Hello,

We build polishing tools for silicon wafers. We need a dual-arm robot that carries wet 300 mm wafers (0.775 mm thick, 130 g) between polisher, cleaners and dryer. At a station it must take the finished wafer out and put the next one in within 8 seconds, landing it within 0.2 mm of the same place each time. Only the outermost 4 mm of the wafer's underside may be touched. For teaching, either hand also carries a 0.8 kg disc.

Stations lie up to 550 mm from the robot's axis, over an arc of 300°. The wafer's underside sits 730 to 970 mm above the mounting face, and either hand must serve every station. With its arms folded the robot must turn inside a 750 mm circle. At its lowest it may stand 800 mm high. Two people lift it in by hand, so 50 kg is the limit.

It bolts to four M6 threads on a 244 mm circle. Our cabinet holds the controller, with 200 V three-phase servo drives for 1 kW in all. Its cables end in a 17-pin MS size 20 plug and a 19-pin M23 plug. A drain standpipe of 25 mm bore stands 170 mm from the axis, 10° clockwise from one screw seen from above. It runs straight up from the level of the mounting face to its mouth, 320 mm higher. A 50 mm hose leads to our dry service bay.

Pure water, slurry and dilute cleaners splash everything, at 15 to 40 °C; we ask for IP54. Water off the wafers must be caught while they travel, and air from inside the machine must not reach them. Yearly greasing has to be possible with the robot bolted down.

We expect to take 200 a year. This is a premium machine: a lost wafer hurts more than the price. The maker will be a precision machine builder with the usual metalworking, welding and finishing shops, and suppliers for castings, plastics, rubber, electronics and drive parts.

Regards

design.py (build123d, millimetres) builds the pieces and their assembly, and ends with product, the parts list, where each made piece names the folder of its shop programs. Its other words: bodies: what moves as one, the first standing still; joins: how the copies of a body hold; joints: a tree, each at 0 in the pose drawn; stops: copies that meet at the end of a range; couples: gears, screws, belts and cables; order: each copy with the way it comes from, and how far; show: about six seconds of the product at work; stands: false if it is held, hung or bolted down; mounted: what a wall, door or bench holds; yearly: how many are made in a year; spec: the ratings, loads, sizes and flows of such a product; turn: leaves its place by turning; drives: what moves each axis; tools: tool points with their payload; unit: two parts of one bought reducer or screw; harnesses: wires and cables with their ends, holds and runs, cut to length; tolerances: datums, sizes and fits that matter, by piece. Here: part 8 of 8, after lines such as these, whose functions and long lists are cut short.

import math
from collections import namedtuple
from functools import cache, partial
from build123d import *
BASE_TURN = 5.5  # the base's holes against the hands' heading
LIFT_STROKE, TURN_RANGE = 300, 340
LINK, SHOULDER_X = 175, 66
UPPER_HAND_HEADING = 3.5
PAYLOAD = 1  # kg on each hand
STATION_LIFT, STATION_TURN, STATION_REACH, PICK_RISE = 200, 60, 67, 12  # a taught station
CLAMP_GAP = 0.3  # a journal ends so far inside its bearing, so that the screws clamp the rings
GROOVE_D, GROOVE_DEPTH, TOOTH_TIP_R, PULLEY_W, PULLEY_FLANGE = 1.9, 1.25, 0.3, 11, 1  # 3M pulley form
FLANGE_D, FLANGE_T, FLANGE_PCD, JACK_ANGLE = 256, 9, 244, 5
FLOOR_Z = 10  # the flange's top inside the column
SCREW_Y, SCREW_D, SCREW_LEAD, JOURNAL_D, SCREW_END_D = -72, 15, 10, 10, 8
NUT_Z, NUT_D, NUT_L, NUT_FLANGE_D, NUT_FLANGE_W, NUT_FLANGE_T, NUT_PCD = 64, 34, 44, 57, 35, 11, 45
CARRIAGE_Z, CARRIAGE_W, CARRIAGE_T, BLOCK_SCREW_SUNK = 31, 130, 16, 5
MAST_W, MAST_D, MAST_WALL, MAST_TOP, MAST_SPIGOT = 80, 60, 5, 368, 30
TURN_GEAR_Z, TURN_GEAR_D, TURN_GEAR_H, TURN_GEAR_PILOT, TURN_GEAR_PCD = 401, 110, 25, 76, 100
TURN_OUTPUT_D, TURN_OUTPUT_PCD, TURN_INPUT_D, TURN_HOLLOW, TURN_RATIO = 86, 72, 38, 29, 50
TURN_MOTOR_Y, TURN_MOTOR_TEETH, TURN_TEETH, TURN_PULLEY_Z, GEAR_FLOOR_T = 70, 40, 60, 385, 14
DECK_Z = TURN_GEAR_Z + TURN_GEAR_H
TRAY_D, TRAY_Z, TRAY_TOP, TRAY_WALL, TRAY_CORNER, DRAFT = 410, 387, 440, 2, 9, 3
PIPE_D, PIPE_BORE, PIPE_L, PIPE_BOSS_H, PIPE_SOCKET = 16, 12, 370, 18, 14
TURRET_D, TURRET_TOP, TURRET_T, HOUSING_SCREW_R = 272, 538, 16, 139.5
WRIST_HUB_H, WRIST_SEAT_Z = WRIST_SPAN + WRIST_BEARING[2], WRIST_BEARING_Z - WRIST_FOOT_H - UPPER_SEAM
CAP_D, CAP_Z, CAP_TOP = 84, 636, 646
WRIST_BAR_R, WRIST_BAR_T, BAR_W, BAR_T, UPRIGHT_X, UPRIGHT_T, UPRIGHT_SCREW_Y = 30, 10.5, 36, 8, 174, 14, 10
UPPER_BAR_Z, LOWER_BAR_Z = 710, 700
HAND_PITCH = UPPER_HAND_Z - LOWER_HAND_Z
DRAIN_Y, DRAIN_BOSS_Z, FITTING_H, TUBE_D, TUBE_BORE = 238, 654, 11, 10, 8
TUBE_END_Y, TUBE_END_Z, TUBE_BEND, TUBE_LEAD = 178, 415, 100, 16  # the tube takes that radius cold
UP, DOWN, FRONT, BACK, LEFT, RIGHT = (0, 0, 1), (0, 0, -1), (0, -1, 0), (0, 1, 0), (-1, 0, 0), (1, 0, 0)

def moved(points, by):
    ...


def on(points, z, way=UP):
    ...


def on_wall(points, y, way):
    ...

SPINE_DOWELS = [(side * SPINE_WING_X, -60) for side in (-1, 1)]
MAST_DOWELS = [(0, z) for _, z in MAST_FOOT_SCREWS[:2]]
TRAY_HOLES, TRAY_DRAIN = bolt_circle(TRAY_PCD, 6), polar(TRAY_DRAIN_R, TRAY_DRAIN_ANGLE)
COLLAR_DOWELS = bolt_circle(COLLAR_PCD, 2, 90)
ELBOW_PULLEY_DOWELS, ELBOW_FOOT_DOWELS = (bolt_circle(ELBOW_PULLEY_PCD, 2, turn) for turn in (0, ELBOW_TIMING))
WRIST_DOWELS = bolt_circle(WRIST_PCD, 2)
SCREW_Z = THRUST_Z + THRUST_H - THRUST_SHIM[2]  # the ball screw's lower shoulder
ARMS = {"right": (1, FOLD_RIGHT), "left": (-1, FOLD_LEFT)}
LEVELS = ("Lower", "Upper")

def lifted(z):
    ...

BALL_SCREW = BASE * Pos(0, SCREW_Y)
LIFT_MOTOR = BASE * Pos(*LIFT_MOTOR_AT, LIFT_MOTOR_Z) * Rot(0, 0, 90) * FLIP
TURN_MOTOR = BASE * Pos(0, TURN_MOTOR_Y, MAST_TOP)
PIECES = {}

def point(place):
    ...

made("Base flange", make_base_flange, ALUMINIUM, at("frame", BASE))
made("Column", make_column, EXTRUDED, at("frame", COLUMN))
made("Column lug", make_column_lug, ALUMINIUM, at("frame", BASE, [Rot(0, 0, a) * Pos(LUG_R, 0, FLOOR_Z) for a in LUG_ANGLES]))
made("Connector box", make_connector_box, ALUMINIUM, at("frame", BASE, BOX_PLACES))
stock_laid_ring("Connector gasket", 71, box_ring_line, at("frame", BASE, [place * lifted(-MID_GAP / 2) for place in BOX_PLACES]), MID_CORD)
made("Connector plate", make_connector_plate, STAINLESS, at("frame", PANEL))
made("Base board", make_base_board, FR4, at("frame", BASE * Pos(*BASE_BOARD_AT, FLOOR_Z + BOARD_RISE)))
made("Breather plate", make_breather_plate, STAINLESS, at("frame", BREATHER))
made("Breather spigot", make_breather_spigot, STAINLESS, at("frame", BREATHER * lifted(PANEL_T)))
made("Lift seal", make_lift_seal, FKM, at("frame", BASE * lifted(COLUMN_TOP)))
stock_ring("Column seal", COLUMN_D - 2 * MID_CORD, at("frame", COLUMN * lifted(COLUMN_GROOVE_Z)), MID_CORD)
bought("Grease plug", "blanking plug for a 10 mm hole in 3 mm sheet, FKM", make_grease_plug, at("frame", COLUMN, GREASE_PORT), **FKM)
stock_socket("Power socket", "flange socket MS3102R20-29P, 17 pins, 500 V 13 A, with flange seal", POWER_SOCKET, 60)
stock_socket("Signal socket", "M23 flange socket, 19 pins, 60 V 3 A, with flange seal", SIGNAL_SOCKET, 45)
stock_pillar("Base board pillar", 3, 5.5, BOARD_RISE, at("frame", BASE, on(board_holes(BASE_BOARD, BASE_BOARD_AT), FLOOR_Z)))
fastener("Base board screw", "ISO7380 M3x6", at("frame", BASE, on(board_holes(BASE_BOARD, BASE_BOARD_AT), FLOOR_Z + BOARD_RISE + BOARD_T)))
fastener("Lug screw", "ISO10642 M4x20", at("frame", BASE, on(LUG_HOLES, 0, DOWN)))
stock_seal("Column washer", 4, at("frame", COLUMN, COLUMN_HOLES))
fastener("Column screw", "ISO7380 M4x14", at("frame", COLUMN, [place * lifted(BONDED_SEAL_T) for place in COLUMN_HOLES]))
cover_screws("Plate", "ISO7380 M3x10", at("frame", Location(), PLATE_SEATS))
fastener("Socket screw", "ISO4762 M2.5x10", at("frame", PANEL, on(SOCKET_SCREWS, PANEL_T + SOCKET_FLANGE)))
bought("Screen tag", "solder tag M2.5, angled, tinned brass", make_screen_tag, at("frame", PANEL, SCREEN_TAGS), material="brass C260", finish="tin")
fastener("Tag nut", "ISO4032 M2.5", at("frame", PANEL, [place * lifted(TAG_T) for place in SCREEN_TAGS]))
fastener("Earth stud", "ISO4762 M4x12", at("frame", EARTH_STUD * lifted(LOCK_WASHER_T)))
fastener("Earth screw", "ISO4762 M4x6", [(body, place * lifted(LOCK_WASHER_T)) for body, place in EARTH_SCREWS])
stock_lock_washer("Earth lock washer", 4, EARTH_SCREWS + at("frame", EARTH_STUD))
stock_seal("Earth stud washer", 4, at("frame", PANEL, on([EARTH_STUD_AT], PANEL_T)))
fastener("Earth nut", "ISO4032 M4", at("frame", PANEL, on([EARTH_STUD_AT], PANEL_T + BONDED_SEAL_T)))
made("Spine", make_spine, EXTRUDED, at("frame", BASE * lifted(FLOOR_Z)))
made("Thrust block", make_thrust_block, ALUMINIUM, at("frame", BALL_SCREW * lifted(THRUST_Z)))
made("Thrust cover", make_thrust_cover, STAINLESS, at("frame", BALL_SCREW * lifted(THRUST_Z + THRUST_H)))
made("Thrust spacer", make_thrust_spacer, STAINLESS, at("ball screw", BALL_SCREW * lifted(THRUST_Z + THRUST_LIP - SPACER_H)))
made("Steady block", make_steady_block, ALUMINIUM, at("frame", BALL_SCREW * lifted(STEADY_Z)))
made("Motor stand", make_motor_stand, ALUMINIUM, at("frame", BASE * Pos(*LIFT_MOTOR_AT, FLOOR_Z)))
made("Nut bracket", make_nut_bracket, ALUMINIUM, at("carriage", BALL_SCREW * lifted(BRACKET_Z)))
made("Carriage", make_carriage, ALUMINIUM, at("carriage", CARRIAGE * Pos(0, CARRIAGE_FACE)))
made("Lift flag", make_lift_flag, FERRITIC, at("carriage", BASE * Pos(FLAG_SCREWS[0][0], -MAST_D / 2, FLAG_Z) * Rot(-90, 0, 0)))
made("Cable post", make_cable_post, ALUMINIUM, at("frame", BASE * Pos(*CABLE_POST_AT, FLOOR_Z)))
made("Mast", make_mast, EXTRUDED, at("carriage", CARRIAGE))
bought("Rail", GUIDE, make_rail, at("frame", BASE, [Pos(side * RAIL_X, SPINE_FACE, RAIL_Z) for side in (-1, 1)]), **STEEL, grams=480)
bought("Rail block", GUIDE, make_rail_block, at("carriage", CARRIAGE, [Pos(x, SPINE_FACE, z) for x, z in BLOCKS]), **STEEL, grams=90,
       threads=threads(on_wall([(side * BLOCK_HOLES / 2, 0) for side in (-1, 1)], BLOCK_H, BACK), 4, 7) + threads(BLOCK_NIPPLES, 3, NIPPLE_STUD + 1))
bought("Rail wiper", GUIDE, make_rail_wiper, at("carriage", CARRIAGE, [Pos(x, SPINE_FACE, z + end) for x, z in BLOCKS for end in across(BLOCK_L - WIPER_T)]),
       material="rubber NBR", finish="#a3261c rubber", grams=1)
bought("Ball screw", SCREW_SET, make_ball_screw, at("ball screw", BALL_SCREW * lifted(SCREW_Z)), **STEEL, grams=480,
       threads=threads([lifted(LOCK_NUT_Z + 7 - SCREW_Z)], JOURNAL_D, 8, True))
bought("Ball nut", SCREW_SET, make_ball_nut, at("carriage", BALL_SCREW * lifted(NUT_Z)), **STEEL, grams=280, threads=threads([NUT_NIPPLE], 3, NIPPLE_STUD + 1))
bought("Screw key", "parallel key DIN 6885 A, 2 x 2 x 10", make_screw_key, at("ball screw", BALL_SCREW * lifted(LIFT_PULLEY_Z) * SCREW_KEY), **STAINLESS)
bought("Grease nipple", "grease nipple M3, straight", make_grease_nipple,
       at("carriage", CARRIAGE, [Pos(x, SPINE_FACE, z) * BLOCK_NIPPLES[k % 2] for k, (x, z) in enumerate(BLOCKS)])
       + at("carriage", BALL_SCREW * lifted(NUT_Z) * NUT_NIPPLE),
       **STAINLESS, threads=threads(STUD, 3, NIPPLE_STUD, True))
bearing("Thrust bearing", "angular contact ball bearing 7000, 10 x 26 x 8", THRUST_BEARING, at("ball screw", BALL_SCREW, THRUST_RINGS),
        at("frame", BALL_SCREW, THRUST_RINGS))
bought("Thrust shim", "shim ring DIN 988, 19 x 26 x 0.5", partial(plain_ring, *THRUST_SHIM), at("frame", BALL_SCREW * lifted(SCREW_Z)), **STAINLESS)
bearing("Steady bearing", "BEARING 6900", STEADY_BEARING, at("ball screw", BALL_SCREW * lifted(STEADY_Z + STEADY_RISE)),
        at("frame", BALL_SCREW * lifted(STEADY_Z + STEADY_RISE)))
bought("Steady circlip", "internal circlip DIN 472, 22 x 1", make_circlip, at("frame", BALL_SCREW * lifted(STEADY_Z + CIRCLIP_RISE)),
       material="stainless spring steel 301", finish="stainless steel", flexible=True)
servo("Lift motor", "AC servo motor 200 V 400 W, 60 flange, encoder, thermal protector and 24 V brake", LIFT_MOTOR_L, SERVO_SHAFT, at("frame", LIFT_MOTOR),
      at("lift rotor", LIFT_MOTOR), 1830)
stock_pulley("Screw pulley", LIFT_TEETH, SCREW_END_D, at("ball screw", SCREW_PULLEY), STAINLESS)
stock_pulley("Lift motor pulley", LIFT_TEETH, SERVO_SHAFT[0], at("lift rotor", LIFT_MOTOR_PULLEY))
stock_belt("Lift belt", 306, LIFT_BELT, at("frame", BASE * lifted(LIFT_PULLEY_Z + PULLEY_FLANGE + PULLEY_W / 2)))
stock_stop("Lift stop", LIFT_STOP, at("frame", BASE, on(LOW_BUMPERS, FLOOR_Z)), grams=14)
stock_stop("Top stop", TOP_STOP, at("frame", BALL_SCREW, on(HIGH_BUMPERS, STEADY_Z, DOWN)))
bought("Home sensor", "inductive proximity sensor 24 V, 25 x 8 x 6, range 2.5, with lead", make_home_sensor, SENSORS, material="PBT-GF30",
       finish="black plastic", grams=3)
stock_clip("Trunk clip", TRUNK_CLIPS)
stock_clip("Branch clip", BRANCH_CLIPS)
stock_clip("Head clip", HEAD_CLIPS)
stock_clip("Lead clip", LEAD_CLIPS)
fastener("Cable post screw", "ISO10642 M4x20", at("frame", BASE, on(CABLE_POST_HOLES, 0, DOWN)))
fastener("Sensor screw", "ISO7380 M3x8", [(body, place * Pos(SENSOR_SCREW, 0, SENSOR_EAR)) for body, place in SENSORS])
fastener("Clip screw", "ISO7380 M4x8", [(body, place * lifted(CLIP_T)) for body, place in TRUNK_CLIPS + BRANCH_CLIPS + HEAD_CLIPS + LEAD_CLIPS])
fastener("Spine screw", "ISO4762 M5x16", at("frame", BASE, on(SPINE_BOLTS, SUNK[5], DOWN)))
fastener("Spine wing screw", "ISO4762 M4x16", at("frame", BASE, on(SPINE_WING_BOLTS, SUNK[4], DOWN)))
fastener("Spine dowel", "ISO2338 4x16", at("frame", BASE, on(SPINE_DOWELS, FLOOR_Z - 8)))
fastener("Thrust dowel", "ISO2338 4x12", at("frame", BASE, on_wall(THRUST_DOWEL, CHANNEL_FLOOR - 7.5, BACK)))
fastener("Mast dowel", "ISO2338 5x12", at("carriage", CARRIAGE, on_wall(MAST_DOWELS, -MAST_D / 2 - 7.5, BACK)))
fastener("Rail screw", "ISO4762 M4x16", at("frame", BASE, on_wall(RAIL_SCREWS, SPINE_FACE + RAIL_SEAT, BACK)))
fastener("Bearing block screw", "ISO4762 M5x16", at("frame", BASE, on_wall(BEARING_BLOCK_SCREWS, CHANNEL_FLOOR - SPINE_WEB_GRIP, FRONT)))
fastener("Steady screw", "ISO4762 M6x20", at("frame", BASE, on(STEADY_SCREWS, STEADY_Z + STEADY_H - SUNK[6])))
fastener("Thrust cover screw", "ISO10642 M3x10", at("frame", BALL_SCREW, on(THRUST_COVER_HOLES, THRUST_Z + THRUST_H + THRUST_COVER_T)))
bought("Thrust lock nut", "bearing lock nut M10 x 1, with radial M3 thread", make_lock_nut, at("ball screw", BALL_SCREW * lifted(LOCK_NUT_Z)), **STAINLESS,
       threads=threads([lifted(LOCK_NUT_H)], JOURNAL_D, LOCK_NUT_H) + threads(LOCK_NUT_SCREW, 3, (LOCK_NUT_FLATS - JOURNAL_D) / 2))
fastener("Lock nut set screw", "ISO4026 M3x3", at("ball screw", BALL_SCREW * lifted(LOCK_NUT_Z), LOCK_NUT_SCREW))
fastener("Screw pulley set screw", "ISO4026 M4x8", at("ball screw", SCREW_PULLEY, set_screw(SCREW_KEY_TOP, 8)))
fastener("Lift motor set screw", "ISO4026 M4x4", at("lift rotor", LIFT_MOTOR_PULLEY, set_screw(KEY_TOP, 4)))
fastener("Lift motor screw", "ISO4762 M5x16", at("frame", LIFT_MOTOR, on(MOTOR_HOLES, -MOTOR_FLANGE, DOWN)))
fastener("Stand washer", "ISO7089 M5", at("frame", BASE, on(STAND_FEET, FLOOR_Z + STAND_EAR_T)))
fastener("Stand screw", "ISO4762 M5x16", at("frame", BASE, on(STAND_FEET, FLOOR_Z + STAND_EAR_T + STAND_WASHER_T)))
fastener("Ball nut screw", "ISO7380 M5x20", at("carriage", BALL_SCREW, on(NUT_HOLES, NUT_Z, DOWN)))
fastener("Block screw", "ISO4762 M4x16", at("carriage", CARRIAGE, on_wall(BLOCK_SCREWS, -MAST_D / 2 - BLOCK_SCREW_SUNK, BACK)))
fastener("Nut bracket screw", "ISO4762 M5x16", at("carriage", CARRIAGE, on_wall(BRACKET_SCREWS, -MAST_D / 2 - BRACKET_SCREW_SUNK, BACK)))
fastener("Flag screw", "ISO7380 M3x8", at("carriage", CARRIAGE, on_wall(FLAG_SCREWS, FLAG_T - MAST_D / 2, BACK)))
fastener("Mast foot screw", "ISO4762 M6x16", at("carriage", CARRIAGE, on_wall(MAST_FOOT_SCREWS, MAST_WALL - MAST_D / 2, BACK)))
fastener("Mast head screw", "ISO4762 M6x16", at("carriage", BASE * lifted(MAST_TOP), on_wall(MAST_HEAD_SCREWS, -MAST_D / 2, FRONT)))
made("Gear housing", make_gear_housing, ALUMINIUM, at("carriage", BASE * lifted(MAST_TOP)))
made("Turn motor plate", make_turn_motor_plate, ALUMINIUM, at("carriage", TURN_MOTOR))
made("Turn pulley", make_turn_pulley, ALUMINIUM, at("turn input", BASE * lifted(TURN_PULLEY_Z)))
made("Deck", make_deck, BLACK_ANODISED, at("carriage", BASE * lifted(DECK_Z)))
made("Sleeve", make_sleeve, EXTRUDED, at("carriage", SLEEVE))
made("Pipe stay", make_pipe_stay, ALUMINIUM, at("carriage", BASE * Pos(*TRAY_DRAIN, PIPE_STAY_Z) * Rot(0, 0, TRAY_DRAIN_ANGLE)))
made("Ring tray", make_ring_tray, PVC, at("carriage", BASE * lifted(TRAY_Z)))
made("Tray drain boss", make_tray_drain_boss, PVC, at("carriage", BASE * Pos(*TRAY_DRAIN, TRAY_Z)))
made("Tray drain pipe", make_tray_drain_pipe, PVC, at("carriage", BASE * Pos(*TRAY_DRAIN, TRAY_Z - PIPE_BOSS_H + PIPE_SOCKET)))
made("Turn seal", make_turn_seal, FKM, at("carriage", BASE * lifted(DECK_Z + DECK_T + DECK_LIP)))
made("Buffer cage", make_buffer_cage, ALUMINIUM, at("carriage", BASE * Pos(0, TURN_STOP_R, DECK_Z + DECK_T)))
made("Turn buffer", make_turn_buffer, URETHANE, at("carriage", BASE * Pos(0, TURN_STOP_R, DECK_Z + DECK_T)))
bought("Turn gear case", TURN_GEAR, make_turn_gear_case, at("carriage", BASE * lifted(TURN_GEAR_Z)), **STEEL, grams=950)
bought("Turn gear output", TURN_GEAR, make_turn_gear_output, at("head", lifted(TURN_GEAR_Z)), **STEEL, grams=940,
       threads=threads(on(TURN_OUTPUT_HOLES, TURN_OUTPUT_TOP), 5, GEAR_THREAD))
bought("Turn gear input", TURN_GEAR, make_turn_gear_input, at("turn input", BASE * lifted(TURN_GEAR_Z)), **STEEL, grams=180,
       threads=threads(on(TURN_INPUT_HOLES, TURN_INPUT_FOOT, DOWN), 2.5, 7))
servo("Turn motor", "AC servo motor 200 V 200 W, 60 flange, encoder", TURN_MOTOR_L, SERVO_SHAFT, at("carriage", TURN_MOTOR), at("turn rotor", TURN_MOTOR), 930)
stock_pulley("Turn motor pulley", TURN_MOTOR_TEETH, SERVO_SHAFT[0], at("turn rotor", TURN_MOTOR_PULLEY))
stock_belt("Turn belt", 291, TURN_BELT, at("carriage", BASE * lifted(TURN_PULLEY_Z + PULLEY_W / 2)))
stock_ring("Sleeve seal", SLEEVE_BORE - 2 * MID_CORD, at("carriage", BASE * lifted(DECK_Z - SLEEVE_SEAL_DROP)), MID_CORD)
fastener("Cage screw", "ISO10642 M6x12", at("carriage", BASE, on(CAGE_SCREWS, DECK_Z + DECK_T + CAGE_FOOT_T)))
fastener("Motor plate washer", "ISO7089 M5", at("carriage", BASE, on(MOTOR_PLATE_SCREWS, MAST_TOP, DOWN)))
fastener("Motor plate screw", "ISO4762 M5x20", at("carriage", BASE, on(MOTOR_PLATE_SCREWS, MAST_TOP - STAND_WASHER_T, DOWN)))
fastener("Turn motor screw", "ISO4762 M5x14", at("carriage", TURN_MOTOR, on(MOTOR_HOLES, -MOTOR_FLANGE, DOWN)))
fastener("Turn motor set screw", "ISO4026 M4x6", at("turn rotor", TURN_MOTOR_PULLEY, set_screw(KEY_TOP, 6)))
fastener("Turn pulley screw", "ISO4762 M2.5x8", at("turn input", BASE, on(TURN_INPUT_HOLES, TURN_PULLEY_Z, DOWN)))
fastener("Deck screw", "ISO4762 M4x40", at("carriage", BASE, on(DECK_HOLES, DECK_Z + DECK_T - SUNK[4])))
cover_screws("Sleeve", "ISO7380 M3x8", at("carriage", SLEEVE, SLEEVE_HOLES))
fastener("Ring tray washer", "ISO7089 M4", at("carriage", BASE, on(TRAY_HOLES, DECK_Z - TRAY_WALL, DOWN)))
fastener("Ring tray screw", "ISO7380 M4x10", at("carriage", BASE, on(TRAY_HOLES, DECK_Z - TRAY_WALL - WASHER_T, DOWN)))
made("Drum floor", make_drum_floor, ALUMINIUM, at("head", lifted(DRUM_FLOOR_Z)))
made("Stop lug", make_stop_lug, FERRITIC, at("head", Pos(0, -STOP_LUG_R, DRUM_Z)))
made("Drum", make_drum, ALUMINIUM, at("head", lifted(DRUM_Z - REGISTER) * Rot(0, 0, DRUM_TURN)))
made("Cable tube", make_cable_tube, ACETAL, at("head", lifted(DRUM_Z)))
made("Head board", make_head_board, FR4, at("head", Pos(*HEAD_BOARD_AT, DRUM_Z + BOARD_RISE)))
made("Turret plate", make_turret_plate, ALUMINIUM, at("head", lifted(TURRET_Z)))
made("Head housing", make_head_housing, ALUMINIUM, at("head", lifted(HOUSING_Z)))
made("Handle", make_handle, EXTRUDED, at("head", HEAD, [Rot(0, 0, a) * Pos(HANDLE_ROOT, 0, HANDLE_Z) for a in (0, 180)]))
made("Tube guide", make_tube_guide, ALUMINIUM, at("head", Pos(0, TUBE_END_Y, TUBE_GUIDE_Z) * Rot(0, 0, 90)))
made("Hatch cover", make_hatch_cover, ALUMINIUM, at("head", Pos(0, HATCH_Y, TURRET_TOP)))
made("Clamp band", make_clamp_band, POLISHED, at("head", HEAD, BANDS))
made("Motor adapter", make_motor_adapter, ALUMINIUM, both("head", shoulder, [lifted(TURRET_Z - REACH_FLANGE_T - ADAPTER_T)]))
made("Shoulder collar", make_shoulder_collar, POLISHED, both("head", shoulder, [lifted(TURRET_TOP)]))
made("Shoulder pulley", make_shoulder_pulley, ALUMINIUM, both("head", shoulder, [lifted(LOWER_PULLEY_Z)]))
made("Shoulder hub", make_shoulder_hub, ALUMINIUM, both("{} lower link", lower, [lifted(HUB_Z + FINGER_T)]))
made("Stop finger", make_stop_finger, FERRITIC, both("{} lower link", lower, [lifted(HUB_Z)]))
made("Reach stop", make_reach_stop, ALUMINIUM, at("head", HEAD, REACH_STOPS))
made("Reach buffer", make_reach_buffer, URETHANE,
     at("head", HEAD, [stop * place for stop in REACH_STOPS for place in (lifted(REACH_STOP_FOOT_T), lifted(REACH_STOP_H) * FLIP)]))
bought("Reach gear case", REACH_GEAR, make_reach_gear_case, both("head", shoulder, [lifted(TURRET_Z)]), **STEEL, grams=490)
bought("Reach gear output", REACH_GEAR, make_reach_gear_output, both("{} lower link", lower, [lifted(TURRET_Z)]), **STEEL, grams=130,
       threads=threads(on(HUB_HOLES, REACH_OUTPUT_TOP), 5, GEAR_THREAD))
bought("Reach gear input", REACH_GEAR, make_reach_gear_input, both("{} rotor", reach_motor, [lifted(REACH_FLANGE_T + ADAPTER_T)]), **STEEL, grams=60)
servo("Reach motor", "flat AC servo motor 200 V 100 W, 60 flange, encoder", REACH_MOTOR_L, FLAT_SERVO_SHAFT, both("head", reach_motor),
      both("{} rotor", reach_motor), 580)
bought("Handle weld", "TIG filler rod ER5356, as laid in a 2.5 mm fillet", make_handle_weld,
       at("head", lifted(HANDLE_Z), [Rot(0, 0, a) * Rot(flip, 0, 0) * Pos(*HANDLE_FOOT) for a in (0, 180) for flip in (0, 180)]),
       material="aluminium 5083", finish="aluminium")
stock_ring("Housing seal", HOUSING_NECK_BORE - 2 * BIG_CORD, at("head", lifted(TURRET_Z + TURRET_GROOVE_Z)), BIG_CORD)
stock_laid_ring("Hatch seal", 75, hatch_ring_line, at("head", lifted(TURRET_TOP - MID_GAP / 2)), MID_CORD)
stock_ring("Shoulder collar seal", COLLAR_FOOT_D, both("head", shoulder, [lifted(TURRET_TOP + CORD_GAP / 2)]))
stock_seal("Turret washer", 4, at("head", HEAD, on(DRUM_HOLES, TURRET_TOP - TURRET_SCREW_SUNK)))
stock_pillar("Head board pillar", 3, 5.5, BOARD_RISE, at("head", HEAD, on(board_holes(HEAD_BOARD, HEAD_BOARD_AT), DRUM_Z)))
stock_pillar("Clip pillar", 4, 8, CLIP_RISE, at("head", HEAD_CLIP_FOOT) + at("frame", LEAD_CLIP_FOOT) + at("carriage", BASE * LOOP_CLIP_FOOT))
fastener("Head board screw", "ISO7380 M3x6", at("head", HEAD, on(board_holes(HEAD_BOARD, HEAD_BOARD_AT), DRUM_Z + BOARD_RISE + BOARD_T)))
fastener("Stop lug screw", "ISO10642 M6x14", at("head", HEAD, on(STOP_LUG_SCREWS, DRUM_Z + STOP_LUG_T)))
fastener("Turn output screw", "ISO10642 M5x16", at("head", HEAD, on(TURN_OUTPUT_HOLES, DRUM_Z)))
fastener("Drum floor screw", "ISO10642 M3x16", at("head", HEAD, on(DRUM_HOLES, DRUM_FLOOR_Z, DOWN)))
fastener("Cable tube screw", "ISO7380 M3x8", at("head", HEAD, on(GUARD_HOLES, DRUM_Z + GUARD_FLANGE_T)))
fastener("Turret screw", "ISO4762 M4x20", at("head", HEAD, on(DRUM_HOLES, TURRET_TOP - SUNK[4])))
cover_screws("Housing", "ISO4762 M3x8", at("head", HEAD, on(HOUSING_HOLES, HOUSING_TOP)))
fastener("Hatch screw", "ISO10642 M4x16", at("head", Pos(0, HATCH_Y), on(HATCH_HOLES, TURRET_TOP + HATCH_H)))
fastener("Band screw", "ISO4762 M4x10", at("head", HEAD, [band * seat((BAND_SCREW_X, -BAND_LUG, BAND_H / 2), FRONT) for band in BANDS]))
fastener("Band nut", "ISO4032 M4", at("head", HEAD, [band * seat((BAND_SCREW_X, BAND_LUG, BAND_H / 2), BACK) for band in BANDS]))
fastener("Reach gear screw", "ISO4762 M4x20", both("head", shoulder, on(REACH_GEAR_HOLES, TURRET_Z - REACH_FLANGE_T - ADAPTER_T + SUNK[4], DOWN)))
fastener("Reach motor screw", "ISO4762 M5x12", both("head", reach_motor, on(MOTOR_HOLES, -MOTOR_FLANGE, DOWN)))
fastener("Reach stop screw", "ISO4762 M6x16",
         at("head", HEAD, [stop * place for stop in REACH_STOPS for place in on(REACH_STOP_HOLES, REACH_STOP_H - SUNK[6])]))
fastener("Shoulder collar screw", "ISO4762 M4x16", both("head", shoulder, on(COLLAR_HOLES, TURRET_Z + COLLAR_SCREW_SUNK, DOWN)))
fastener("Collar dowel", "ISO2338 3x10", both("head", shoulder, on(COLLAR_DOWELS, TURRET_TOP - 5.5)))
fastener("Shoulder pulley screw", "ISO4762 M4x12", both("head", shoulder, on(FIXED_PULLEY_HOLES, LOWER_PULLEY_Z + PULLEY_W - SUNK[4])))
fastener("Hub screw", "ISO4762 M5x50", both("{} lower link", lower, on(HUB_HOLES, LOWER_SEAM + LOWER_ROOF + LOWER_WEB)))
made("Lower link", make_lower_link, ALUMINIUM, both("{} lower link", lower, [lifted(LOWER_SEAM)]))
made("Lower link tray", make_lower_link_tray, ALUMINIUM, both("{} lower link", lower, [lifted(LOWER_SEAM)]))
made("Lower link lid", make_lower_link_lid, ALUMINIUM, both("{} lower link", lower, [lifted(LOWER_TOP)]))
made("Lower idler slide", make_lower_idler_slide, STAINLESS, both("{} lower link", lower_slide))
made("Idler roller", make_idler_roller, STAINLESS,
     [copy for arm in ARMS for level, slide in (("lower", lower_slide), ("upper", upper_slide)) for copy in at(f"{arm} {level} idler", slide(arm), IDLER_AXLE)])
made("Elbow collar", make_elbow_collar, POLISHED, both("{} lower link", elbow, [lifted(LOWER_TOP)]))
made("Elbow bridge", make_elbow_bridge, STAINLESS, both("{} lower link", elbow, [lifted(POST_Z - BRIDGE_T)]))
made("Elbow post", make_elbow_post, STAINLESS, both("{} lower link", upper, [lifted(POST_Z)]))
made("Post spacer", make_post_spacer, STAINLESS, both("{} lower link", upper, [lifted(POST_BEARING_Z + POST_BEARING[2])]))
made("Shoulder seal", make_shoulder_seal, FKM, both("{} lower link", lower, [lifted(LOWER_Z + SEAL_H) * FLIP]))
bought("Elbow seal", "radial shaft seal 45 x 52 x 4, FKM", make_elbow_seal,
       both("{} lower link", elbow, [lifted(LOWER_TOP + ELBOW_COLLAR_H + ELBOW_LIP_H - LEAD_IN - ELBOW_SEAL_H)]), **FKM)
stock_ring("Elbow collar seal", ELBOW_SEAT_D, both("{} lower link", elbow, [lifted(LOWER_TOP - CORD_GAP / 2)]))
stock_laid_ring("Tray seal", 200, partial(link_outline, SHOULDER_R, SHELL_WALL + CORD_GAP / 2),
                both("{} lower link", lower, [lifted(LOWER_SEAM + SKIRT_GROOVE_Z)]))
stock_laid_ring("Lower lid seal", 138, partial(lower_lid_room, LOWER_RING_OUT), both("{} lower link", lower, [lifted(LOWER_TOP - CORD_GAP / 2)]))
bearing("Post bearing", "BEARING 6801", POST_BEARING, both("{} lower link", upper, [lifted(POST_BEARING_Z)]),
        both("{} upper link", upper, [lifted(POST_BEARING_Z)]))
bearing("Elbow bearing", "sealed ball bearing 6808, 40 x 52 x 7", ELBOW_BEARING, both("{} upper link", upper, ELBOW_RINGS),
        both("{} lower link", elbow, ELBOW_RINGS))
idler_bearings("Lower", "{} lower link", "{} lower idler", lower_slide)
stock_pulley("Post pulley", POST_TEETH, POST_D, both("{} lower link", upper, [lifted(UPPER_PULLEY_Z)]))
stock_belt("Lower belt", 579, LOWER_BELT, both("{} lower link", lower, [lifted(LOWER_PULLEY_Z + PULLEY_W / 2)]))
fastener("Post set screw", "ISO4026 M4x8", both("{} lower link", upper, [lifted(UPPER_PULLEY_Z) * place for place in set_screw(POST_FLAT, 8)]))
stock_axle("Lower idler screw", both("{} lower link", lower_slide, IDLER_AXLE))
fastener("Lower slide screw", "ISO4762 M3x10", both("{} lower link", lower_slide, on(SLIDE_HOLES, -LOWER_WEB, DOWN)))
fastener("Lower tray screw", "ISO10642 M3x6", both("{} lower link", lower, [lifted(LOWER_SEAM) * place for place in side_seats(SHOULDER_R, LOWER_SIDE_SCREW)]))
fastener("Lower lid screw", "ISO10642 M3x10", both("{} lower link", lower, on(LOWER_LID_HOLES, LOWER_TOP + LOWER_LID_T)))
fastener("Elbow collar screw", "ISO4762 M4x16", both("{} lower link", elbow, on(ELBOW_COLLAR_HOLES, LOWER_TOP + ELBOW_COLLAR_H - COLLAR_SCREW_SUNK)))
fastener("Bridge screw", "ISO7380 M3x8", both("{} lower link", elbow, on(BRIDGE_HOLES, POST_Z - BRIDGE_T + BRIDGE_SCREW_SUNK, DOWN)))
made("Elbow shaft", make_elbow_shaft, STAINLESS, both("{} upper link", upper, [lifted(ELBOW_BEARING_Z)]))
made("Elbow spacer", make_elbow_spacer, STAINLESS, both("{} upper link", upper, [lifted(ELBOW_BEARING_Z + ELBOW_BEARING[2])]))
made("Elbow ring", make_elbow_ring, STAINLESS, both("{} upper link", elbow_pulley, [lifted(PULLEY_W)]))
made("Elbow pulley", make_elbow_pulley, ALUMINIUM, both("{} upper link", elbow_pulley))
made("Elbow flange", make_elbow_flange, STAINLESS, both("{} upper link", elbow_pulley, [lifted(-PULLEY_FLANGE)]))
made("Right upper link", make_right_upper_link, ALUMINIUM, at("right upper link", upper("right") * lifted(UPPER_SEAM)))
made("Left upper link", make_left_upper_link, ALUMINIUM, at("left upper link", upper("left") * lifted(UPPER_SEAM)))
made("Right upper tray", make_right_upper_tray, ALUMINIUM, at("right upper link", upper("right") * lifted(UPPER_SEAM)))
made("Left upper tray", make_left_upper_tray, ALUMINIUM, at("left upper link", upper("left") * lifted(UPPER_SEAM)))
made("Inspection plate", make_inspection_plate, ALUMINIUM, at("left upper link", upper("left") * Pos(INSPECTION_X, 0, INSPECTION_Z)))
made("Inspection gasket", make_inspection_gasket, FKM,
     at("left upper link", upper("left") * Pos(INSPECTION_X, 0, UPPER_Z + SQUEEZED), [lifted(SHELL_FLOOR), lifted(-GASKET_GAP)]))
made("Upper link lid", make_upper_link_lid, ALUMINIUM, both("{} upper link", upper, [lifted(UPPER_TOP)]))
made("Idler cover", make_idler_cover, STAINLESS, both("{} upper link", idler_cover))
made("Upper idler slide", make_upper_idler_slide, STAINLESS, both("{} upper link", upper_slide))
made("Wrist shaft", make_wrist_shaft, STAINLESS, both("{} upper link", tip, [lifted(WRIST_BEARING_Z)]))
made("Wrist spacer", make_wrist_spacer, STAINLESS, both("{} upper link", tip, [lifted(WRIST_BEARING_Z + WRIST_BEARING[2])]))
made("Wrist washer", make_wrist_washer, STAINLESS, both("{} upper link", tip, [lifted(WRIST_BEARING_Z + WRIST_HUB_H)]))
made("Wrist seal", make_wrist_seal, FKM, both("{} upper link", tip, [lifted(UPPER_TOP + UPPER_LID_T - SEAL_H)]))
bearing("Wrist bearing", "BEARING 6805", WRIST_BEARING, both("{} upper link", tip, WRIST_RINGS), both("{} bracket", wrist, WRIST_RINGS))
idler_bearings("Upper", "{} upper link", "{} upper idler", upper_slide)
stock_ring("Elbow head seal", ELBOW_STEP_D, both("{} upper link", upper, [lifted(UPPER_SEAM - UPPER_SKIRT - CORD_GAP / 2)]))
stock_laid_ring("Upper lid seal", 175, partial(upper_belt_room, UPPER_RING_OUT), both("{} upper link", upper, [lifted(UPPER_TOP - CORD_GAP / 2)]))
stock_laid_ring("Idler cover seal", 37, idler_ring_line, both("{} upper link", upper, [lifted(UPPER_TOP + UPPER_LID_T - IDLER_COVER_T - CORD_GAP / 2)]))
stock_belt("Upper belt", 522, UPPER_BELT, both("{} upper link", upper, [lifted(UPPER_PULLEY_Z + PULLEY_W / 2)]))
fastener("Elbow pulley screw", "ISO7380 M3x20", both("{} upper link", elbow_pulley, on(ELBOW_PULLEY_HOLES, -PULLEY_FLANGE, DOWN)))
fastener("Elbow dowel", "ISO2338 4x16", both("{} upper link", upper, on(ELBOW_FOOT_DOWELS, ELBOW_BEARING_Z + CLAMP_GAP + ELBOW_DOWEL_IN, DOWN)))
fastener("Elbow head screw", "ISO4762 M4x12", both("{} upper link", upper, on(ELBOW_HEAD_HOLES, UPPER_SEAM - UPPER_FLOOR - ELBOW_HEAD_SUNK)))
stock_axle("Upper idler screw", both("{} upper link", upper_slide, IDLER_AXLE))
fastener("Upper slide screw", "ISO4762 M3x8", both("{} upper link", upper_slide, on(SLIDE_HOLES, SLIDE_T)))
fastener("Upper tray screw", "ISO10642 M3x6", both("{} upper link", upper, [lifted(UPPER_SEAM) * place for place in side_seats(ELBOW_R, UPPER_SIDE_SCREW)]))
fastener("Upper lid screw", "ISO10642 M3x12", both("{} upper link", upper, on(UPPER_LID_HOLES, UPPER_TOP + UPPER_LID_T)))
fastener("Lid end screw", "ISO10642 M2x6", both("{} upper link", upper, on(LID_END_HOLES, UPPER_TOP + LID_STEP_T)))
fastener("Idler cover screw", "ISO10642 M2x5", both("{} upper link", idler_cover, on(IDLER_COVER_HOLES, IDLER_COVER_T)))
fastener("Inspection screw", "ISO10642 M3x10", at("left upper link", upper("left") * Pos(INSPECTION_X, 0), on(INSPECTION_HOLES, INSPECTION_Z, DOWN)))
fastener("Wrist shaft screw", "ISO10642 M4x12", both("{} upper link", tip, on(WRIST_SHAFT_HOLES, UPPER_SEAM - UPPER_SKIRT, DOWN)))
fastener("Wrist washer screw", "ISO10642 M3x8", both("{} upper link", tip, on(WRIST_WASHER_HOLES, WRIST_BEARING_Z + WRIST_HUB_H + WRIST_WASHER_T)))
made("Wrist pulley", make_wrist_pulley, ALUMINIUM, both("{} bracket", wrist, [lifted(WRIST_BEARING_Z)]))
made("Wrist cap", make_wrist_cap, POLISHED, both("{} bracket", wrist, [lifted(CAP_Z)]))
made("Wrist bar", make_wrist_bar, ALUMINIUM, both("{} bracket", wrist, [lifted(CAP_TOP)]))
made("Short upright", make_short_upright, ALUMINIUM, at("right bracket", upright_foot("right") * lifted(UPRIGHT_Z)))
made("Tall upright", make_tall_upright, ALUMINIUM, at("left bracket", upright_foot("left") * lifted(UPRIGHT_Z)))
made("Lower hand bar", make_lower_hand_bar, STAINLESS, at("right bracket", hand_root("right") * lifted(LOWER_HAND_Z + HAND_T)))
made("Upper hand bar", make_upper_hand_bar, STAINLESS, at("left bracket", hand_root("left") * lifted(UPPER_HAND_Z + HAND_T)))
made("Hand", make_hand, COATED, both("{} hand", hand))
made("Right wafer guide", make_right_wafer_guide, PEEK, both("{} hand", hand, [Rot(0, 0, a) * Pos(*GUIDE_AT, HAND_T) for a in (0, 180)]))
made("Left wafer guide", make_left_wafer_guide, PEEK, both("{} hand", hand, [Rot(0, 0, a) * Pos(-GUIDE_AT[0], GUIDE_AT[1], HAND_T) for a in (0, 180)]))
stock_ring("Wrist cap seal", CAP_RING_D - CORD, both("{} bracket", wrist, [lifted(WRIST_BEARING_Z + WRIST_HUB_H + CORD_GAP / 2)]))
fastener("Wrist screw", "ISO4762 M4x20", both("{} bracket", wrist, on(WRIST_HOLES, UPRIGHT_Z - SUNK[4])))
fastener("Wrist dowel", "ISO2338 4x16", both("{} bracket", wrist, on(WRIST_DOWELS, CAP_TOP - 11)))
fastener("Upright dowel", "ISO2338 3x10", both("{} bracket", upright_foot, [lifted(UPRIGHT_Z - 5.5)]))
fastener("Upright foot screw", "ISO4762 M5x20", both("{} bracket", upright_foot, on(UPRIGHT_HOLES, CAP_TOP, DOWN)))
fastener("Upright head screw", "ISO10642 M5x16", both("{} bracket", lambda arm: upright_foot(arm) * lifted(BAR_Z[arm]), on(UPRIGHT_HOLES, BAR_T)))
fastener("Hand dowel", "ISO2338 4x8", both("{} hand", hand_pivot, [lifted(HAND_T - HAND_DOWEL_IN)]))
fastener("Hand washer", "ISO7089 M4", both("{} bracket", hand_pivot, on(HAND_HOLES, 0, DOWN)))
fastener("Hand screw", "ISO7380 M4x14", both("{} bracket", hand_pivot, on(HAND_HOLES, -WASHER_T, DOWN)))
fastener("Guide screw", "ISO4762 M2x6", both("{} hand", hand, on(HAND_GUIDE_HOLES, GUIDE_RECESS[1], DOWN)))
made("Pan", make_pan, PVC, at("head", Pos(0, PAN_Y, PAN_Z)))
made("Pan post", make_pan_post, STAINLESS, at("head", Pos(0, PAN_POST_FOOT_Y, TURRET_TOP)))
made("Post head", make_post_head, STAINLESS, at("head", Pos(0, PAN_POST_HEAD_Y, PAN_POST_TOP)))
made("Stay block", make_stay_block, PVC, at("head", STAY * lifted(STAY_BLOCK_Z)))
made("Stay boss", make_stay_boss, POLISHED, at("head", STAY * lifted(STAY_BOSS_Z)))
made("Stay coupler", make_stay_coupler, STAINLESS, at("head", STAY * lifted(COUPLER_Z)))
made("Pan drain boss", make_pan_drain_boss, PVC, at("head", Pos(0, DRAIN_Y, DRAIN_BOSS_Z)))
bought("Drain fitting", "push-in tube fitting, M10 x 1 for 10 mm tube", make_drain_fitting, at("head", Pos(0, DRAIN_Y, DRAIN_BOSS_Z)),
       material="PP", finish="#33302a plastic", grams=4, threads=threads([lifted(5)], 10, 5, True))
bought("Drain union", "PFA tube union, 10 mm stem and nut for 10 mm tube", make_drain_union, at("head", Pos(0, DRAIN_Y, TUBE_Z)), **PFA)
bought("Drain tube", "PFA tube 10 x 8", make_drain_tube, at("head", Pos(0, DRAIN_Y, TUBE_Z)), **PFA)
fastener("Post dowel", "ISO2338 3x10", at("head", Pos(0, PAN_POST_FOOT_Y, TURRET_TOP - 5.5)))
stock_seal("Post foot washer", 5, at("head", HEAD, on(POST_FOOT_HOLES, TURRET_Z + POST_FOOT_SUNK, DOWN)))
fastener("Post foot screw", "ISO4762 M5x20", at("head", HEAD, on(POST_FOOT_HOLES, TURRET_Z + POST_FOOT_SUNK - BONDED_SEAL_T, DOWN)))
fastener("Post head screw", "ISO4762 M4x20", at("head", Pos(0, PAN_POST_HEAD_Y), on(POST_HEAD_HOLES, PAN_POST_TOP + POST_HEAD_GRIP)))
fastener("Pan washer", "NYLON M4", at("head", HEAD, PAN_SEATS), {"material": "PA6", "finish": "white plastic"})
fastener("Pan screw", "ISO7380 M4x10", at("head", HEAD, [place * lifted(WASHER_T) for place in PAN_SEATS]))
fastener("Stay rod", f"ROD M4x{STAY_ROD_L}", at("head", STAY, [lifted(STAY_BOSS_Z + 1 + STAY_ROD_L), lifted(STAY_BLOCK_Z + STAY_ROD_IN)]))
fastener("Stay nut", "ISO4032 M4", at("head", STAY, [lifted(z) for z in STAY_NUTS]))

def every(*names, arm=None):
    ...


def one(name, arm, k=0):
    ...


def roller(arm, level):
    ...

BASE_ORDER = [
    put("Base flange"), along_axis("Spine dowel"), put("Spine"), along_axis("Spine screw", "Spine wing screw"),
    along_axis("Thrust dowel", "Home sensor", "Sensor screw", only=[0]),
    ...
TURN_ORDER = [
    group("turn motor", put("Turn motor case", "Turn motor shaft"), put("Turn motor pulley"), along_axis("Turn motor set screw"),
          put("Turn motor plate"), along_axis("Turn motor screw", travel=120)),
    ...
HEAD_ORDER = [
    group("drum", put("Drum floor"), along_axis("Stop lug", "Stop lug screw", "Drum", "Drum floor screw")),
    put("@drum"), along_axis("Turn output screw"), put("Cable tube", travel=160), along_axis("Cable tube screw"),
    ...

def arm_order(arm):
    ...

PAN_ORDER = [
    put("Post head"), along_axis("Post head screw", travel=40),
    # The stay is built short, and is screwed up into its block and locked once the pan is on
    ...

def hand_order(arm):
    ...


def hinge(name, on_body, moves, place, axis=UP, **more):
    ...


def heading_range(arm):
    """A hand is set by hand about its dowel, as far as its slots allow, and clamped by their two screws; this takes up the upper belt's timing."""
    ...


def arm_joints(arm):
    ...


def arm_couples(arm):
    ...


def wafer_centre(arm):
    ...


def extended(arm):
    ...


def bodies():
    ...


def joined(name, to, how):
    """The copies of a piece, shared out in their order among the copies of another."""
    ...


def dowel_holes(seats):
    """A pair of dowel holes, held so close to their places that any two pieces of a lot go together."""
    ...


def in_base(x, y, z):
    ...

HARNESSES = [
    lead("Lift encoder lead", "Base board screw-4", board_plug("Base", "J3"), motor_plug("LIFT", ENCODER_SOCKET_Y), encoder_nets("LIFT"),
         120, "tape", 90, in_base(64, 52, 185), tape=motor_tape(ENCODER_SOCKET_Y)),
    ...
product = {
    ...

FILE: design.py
    "pieces": {name: piece.entry for name, piece in PIECES.items()},
    "bodies": bodies(),
    "joins": [
        # TIG welds
        *joined("Connector box", "Column", "weld"), *joined("Breather spigot", "Breather plate", "weld"), *joined("Pipe stay", "Sleeve", "weld"),
        *joined("Handle", "Head housing", "weld"), *joined("Handle weld", "Head housing", "weld"), *joined("Handle weld", "Handle", "weld"),
        *joined("Tube guide", "Head housing", "weld"), *joined("Stay boss", "Clamp band", "weld"), *joined("Elbow post", "Elbow bridge", "weld"),
        # PVC solvent cement
        *joined("Tray drain boss", "Ring tray", "glue"), *joined("Tray drain pipe", "Tray drain boss", "glue"),
        *joined("Stay block", "Pan", "glue"), *joined("Pan drain boss", "Pan", "glue"),
        # Lip seals, bonded on their seats
        *joined("Lift seal", "Column", "glue"), *joined("Turn seal", "Deck", "glue"), *joined("Shoulder seal", "Lower link tray", "glue"),
        *joined("Wrist seal", "Upper link lid", "glue"),
        # Buffers, bonded by their backs
        *joined("Reach buffer", "Reach stop", "glue"),
        # Press fits
        *joined("Elbow seal", "Elbow collar", "press"), *joined("Spine dowel", "Base flange", "press"), *joined("Elbow dowel", "Elbow shaft", "press"),
        *joined("Thrust dowel", "Spine", "press"), *joined("Mast dowel", "Carriage", "press"), *joined("Collar dowel", "Turret plate", "press"),
        *joined("Post dowel", "Turret plate", "press"), *joined("Wrist dowel", "Wrist cap", "press"), *joined("Upright dowel", "Wrist bar", "press"),
        *joined("Hand dowel", "Hand", "press"), *joined("Steady bearing inner", "Ball screw", "press"), *joined("Post bearing inner", "Elbow post", "press"),
        *joined("Elbow bearing outer", "Elbow collar", "press"), *joined("Wrist bearing outer", "Wrist pulley", "press"),
        *[[ring, roller(arm, level), "press"] for arm in ARMS for level in LEVELS for ring in every(f"{level} idler outer", arm=arm)],
        *joined("Drain union", "Drain fitting", "press"), *joined("Drain tube", "Drain union", "press"),  # a collet and a nut grip and seal them
        *joined("Clamp band", "Head housing", "clamp"), *joined("Grease plug", "Column", "snap"),
    ],
    "tolerances": {
        "Base flange": dowel_holes(on(SPINE_DOWELS, FLOOR_Z)), "Spine": dowel_holes(on(SPINE_DOWELS, 0, DOWN)),
        "Carriage": dowel_holes(on_wall(MAST_DOWELS, CARRIAGE_T, BACK)), "Mast": dowel_holes(on_wall(MAST_DOWELS, -MAST_D / 2, FRONT)),
        "Turret plate": dowel_holes(on(moved(COLLAR_DOWELS, (SHOULDER_X, 0)) + moved(COLLAR_DOWELS, (-SHOULDER_X, 0)), TURRET_T)),
        "Shoulder collar": dowel_holes(on(COLLAR_DOWELS, 0, DOWN)),
        "Elbow shaft": dowel_holes(on(ELBOW_FOOT_DOWELS, CLAMP_GAP, DOWN)), "Elbow pulley": dowel_holes(on(ELBOW_PULLEY_DOWELS, PULLEY_W)),
        "Wrist pulley": dowel_holes(on(WRIST_DOWELS, WRIST_HUB_H)), "Wrist cap": dowel_holes(on(WRIST_DOWELS, CAP_TOP - CAP_Z)),
        "Wrist bar": dowel_holes(on(WRIST_DOWELS, 0, DOWN)),
    },
    "joints": [
        {"name": "lift", "type": "slide", "on": "frame", "moves": "carriage", "at": point(BALL_SCREW * lifted(NUT_Z)), "axis": list(UP),
         "range": [0, LIFT_STROKE]},
        hinge("ball screw", "frame", "ball screw", BALL_SCREW * lifted(SCREW_Z)),
        hinge("lift rotor", "frame", "lift rotor", LIFT_MOTOR),
        hinge("turn", "carriage", "head", lifted(DECK_Z), range=[BASE_TURN - TURN_RANGE / 2, BASE_TURN + TURN_RANGE / 2]),
        hinge("turn input", "carriage", "turn input", lifted(TURN_GEAR_Z)),
        hinge("turn rotor", "carriage", "turn rotor", TURN_MOTOR),
        *arm_joints("right"), *arm_joints("left"),
    ],
    "stops": [{"joint": f"{arm} heading", "at": end, "between": [one("Hand", arm), one("Hand screw", arm)]} for arm in ARMS for end in heading_range(arm)],
    "couples": [
        {"follows": "ball screw", "drive": "lift", "ratio": -360 / SCREW_LEAD, "between": every("Ball screw", "Ball nut"), "unit": True},
        {"follows": "lift rotor", "drive": "ball screw", "ratio": 1, "between": every("Lift motor pulley", "Screw pulley"), "belt": "Lift belt-1"},
        {"follows": "turn input", "drive": "turn", "ratio": -TURN_RATIO, "between": every("Turn gear input", "Turn gear output"), "unit": True},
        {"follows": "turn rotor", "drive": "turn input", "ratio": TURN_TEETH / TURN_MOTOR_TEETH, "between": every("Turn motor pulley", "Turn pulley"),
         "belt": "Turn belt-1"},
        *arm_couples("right"), *arm_couples("left"),
    ],
    # Motors give 1.27, 0.64 and 0.32 N m at 3000 rpm; screw and belt pass on 85%, the strain wave gears 70%.
    # At work a lower belt pulls about 70 N; where a hand is obstructed, the controller trips on the motor's torque.
    "drives": [
        {"joint": "lift", "by": every("Lift motor case", "Lift motor shaft"), "rated": 680, "peak": 1400, "speed": 500, "brake": True},
        {"joint": "turn", "by": every("Turn motor case", "Turn motor shaft"), "rated": 32, "peak": 90, "speed": 240, "brake": False},
        *[{"joint": f"{arm} reach", "by": every("Reach motor case", "Reach motor shaft", arm=arm), "rated": 22, "peak": 54, "speed": 180, "brake": False}
          for arm in ARMS],
    ],
    "tools": [{"on": one("Hand", arm), "at": wafer_centre(arm), "payload_kg": PAYLOAD} for arm in ARMS],
    # The controller, with isolator, breakers, stop button and the four servo amplifiers, stands apart; the host's interlocked enclosure guards the arms.
    # Power socket: 200 V three-phase to lift (2.8 A), turn (2.1 A) and both reach motors (0.9 A each), 24 V 0.3 A to the lift brake,
    # and an earth pin each for socket plate, base flange and drum floor; motors, mast, deck and turret are bonded from there, one wire to a terminal.
    # Column, sleeve and head housing are earthed by their screws' toothed washers. Each motor cable's screen has a tag at the socket and pin 8 at its motor.
    # Signal socket: 24 V, fused at 0.5 A on the base board, which makes 5 V 0.5 A for the four encoders and backs them up from a 3.6 V cell;
    # four serial pairs, each with its screen on a pin of its own from motor to socket, and four 24 V home signals go back.
    # Lift encoder and sensor plug into the base board, the arms' into the head board.
    "harnesses": HARNESSES,
    "stands": False,
    "mounted": ["Base flange-1"],
    "order": sum(BASE_ORDER + TURN_ORDER + HEAD_ORDER + arm_order("right") + arm_order("left") + PAN_ORDER + hand_order("right") + hand_order("left"), []),
    "show": [
        {"move": {"left heading": -UPPER_HAND_HEADING}, "seconds": 0.2},
        {"move": {"lift": STATION_LIFT, "turn": STATION_TURN}, "seconds": 1},
        {"move": {"right reach": extended("right")}, "seconds": 1},
        {"move": {"lift": STATION_LIFT + PICK_RISE}, "seconds": 0.3},
        {"move": {"right reach": 0}, "seconds": 1},
        {"move": {"lift": STATION_LIFT + PICK_RISE - HAND_PITCH}, "seconds": 0.2},
        {"move": {"left reach": extended("left")}, "seconds": 1},
        {"move": {"lift": STATION_LIFT - HAND_PITCH}, "seconds": 0.3},
        {"move": {"left reach": 0}, "seconds": 1},
        {"move": {"lift": 0, "turn": 0}, "seconds": 1},
    ],
    "spec": {
        "grams": 42000,
        "size": [471, None, UPPER_BAR_Z + BAR_T],
        "loads": [{"on": one("Hand", arm), "newtons": 9.81 * PAYLOAD, "way": list(DOWN), "at": wafer_centre(arm)} for arm in ARMS],
        "wafer": 300, "watts": 800, "volts": 200, "range_c": [15, 40],
        "wetted": every("Hand", "Right wafer guide", "Left wafer guide", "Pan", "Pan drain boss", "Drain fitting", "Drain union", "Drain tube", "Ring tray",
                        "Tray drain boss", "Tray drain pipe"),
        "meets": ["deionised water", "polishing slurry"],
        "flows": [  # by gravity: from the pan into the ring tray, and from there to the host's trough
            {"of": "water", "in": [0, DRAIN_Y, DRAIN_BOSS_Z + 4], "out": [0, TUBE_END_Y, TUBE_END_Z + 3], "bore": TUBE_BORE - 2},
            {"of": "water", "in": in_base(*TRAY_DRAIN, TRAY_Z - 1), "out": in_base(*TRAY_DRAIN, TRAY_Z - PIPE_L), "bore": PIPE_BORE - 2},
        ],
        # Each hand's pocket is four short edge guides, not a whole ring
        "mates": [["Base flange-1", f"PCD {FLANGE_PCD}"], *[[one("Right wafer guide", arm), "wafer pocket 300", wafer_centre(arm), list(UP)] for arm in ARMS]],
    },
}
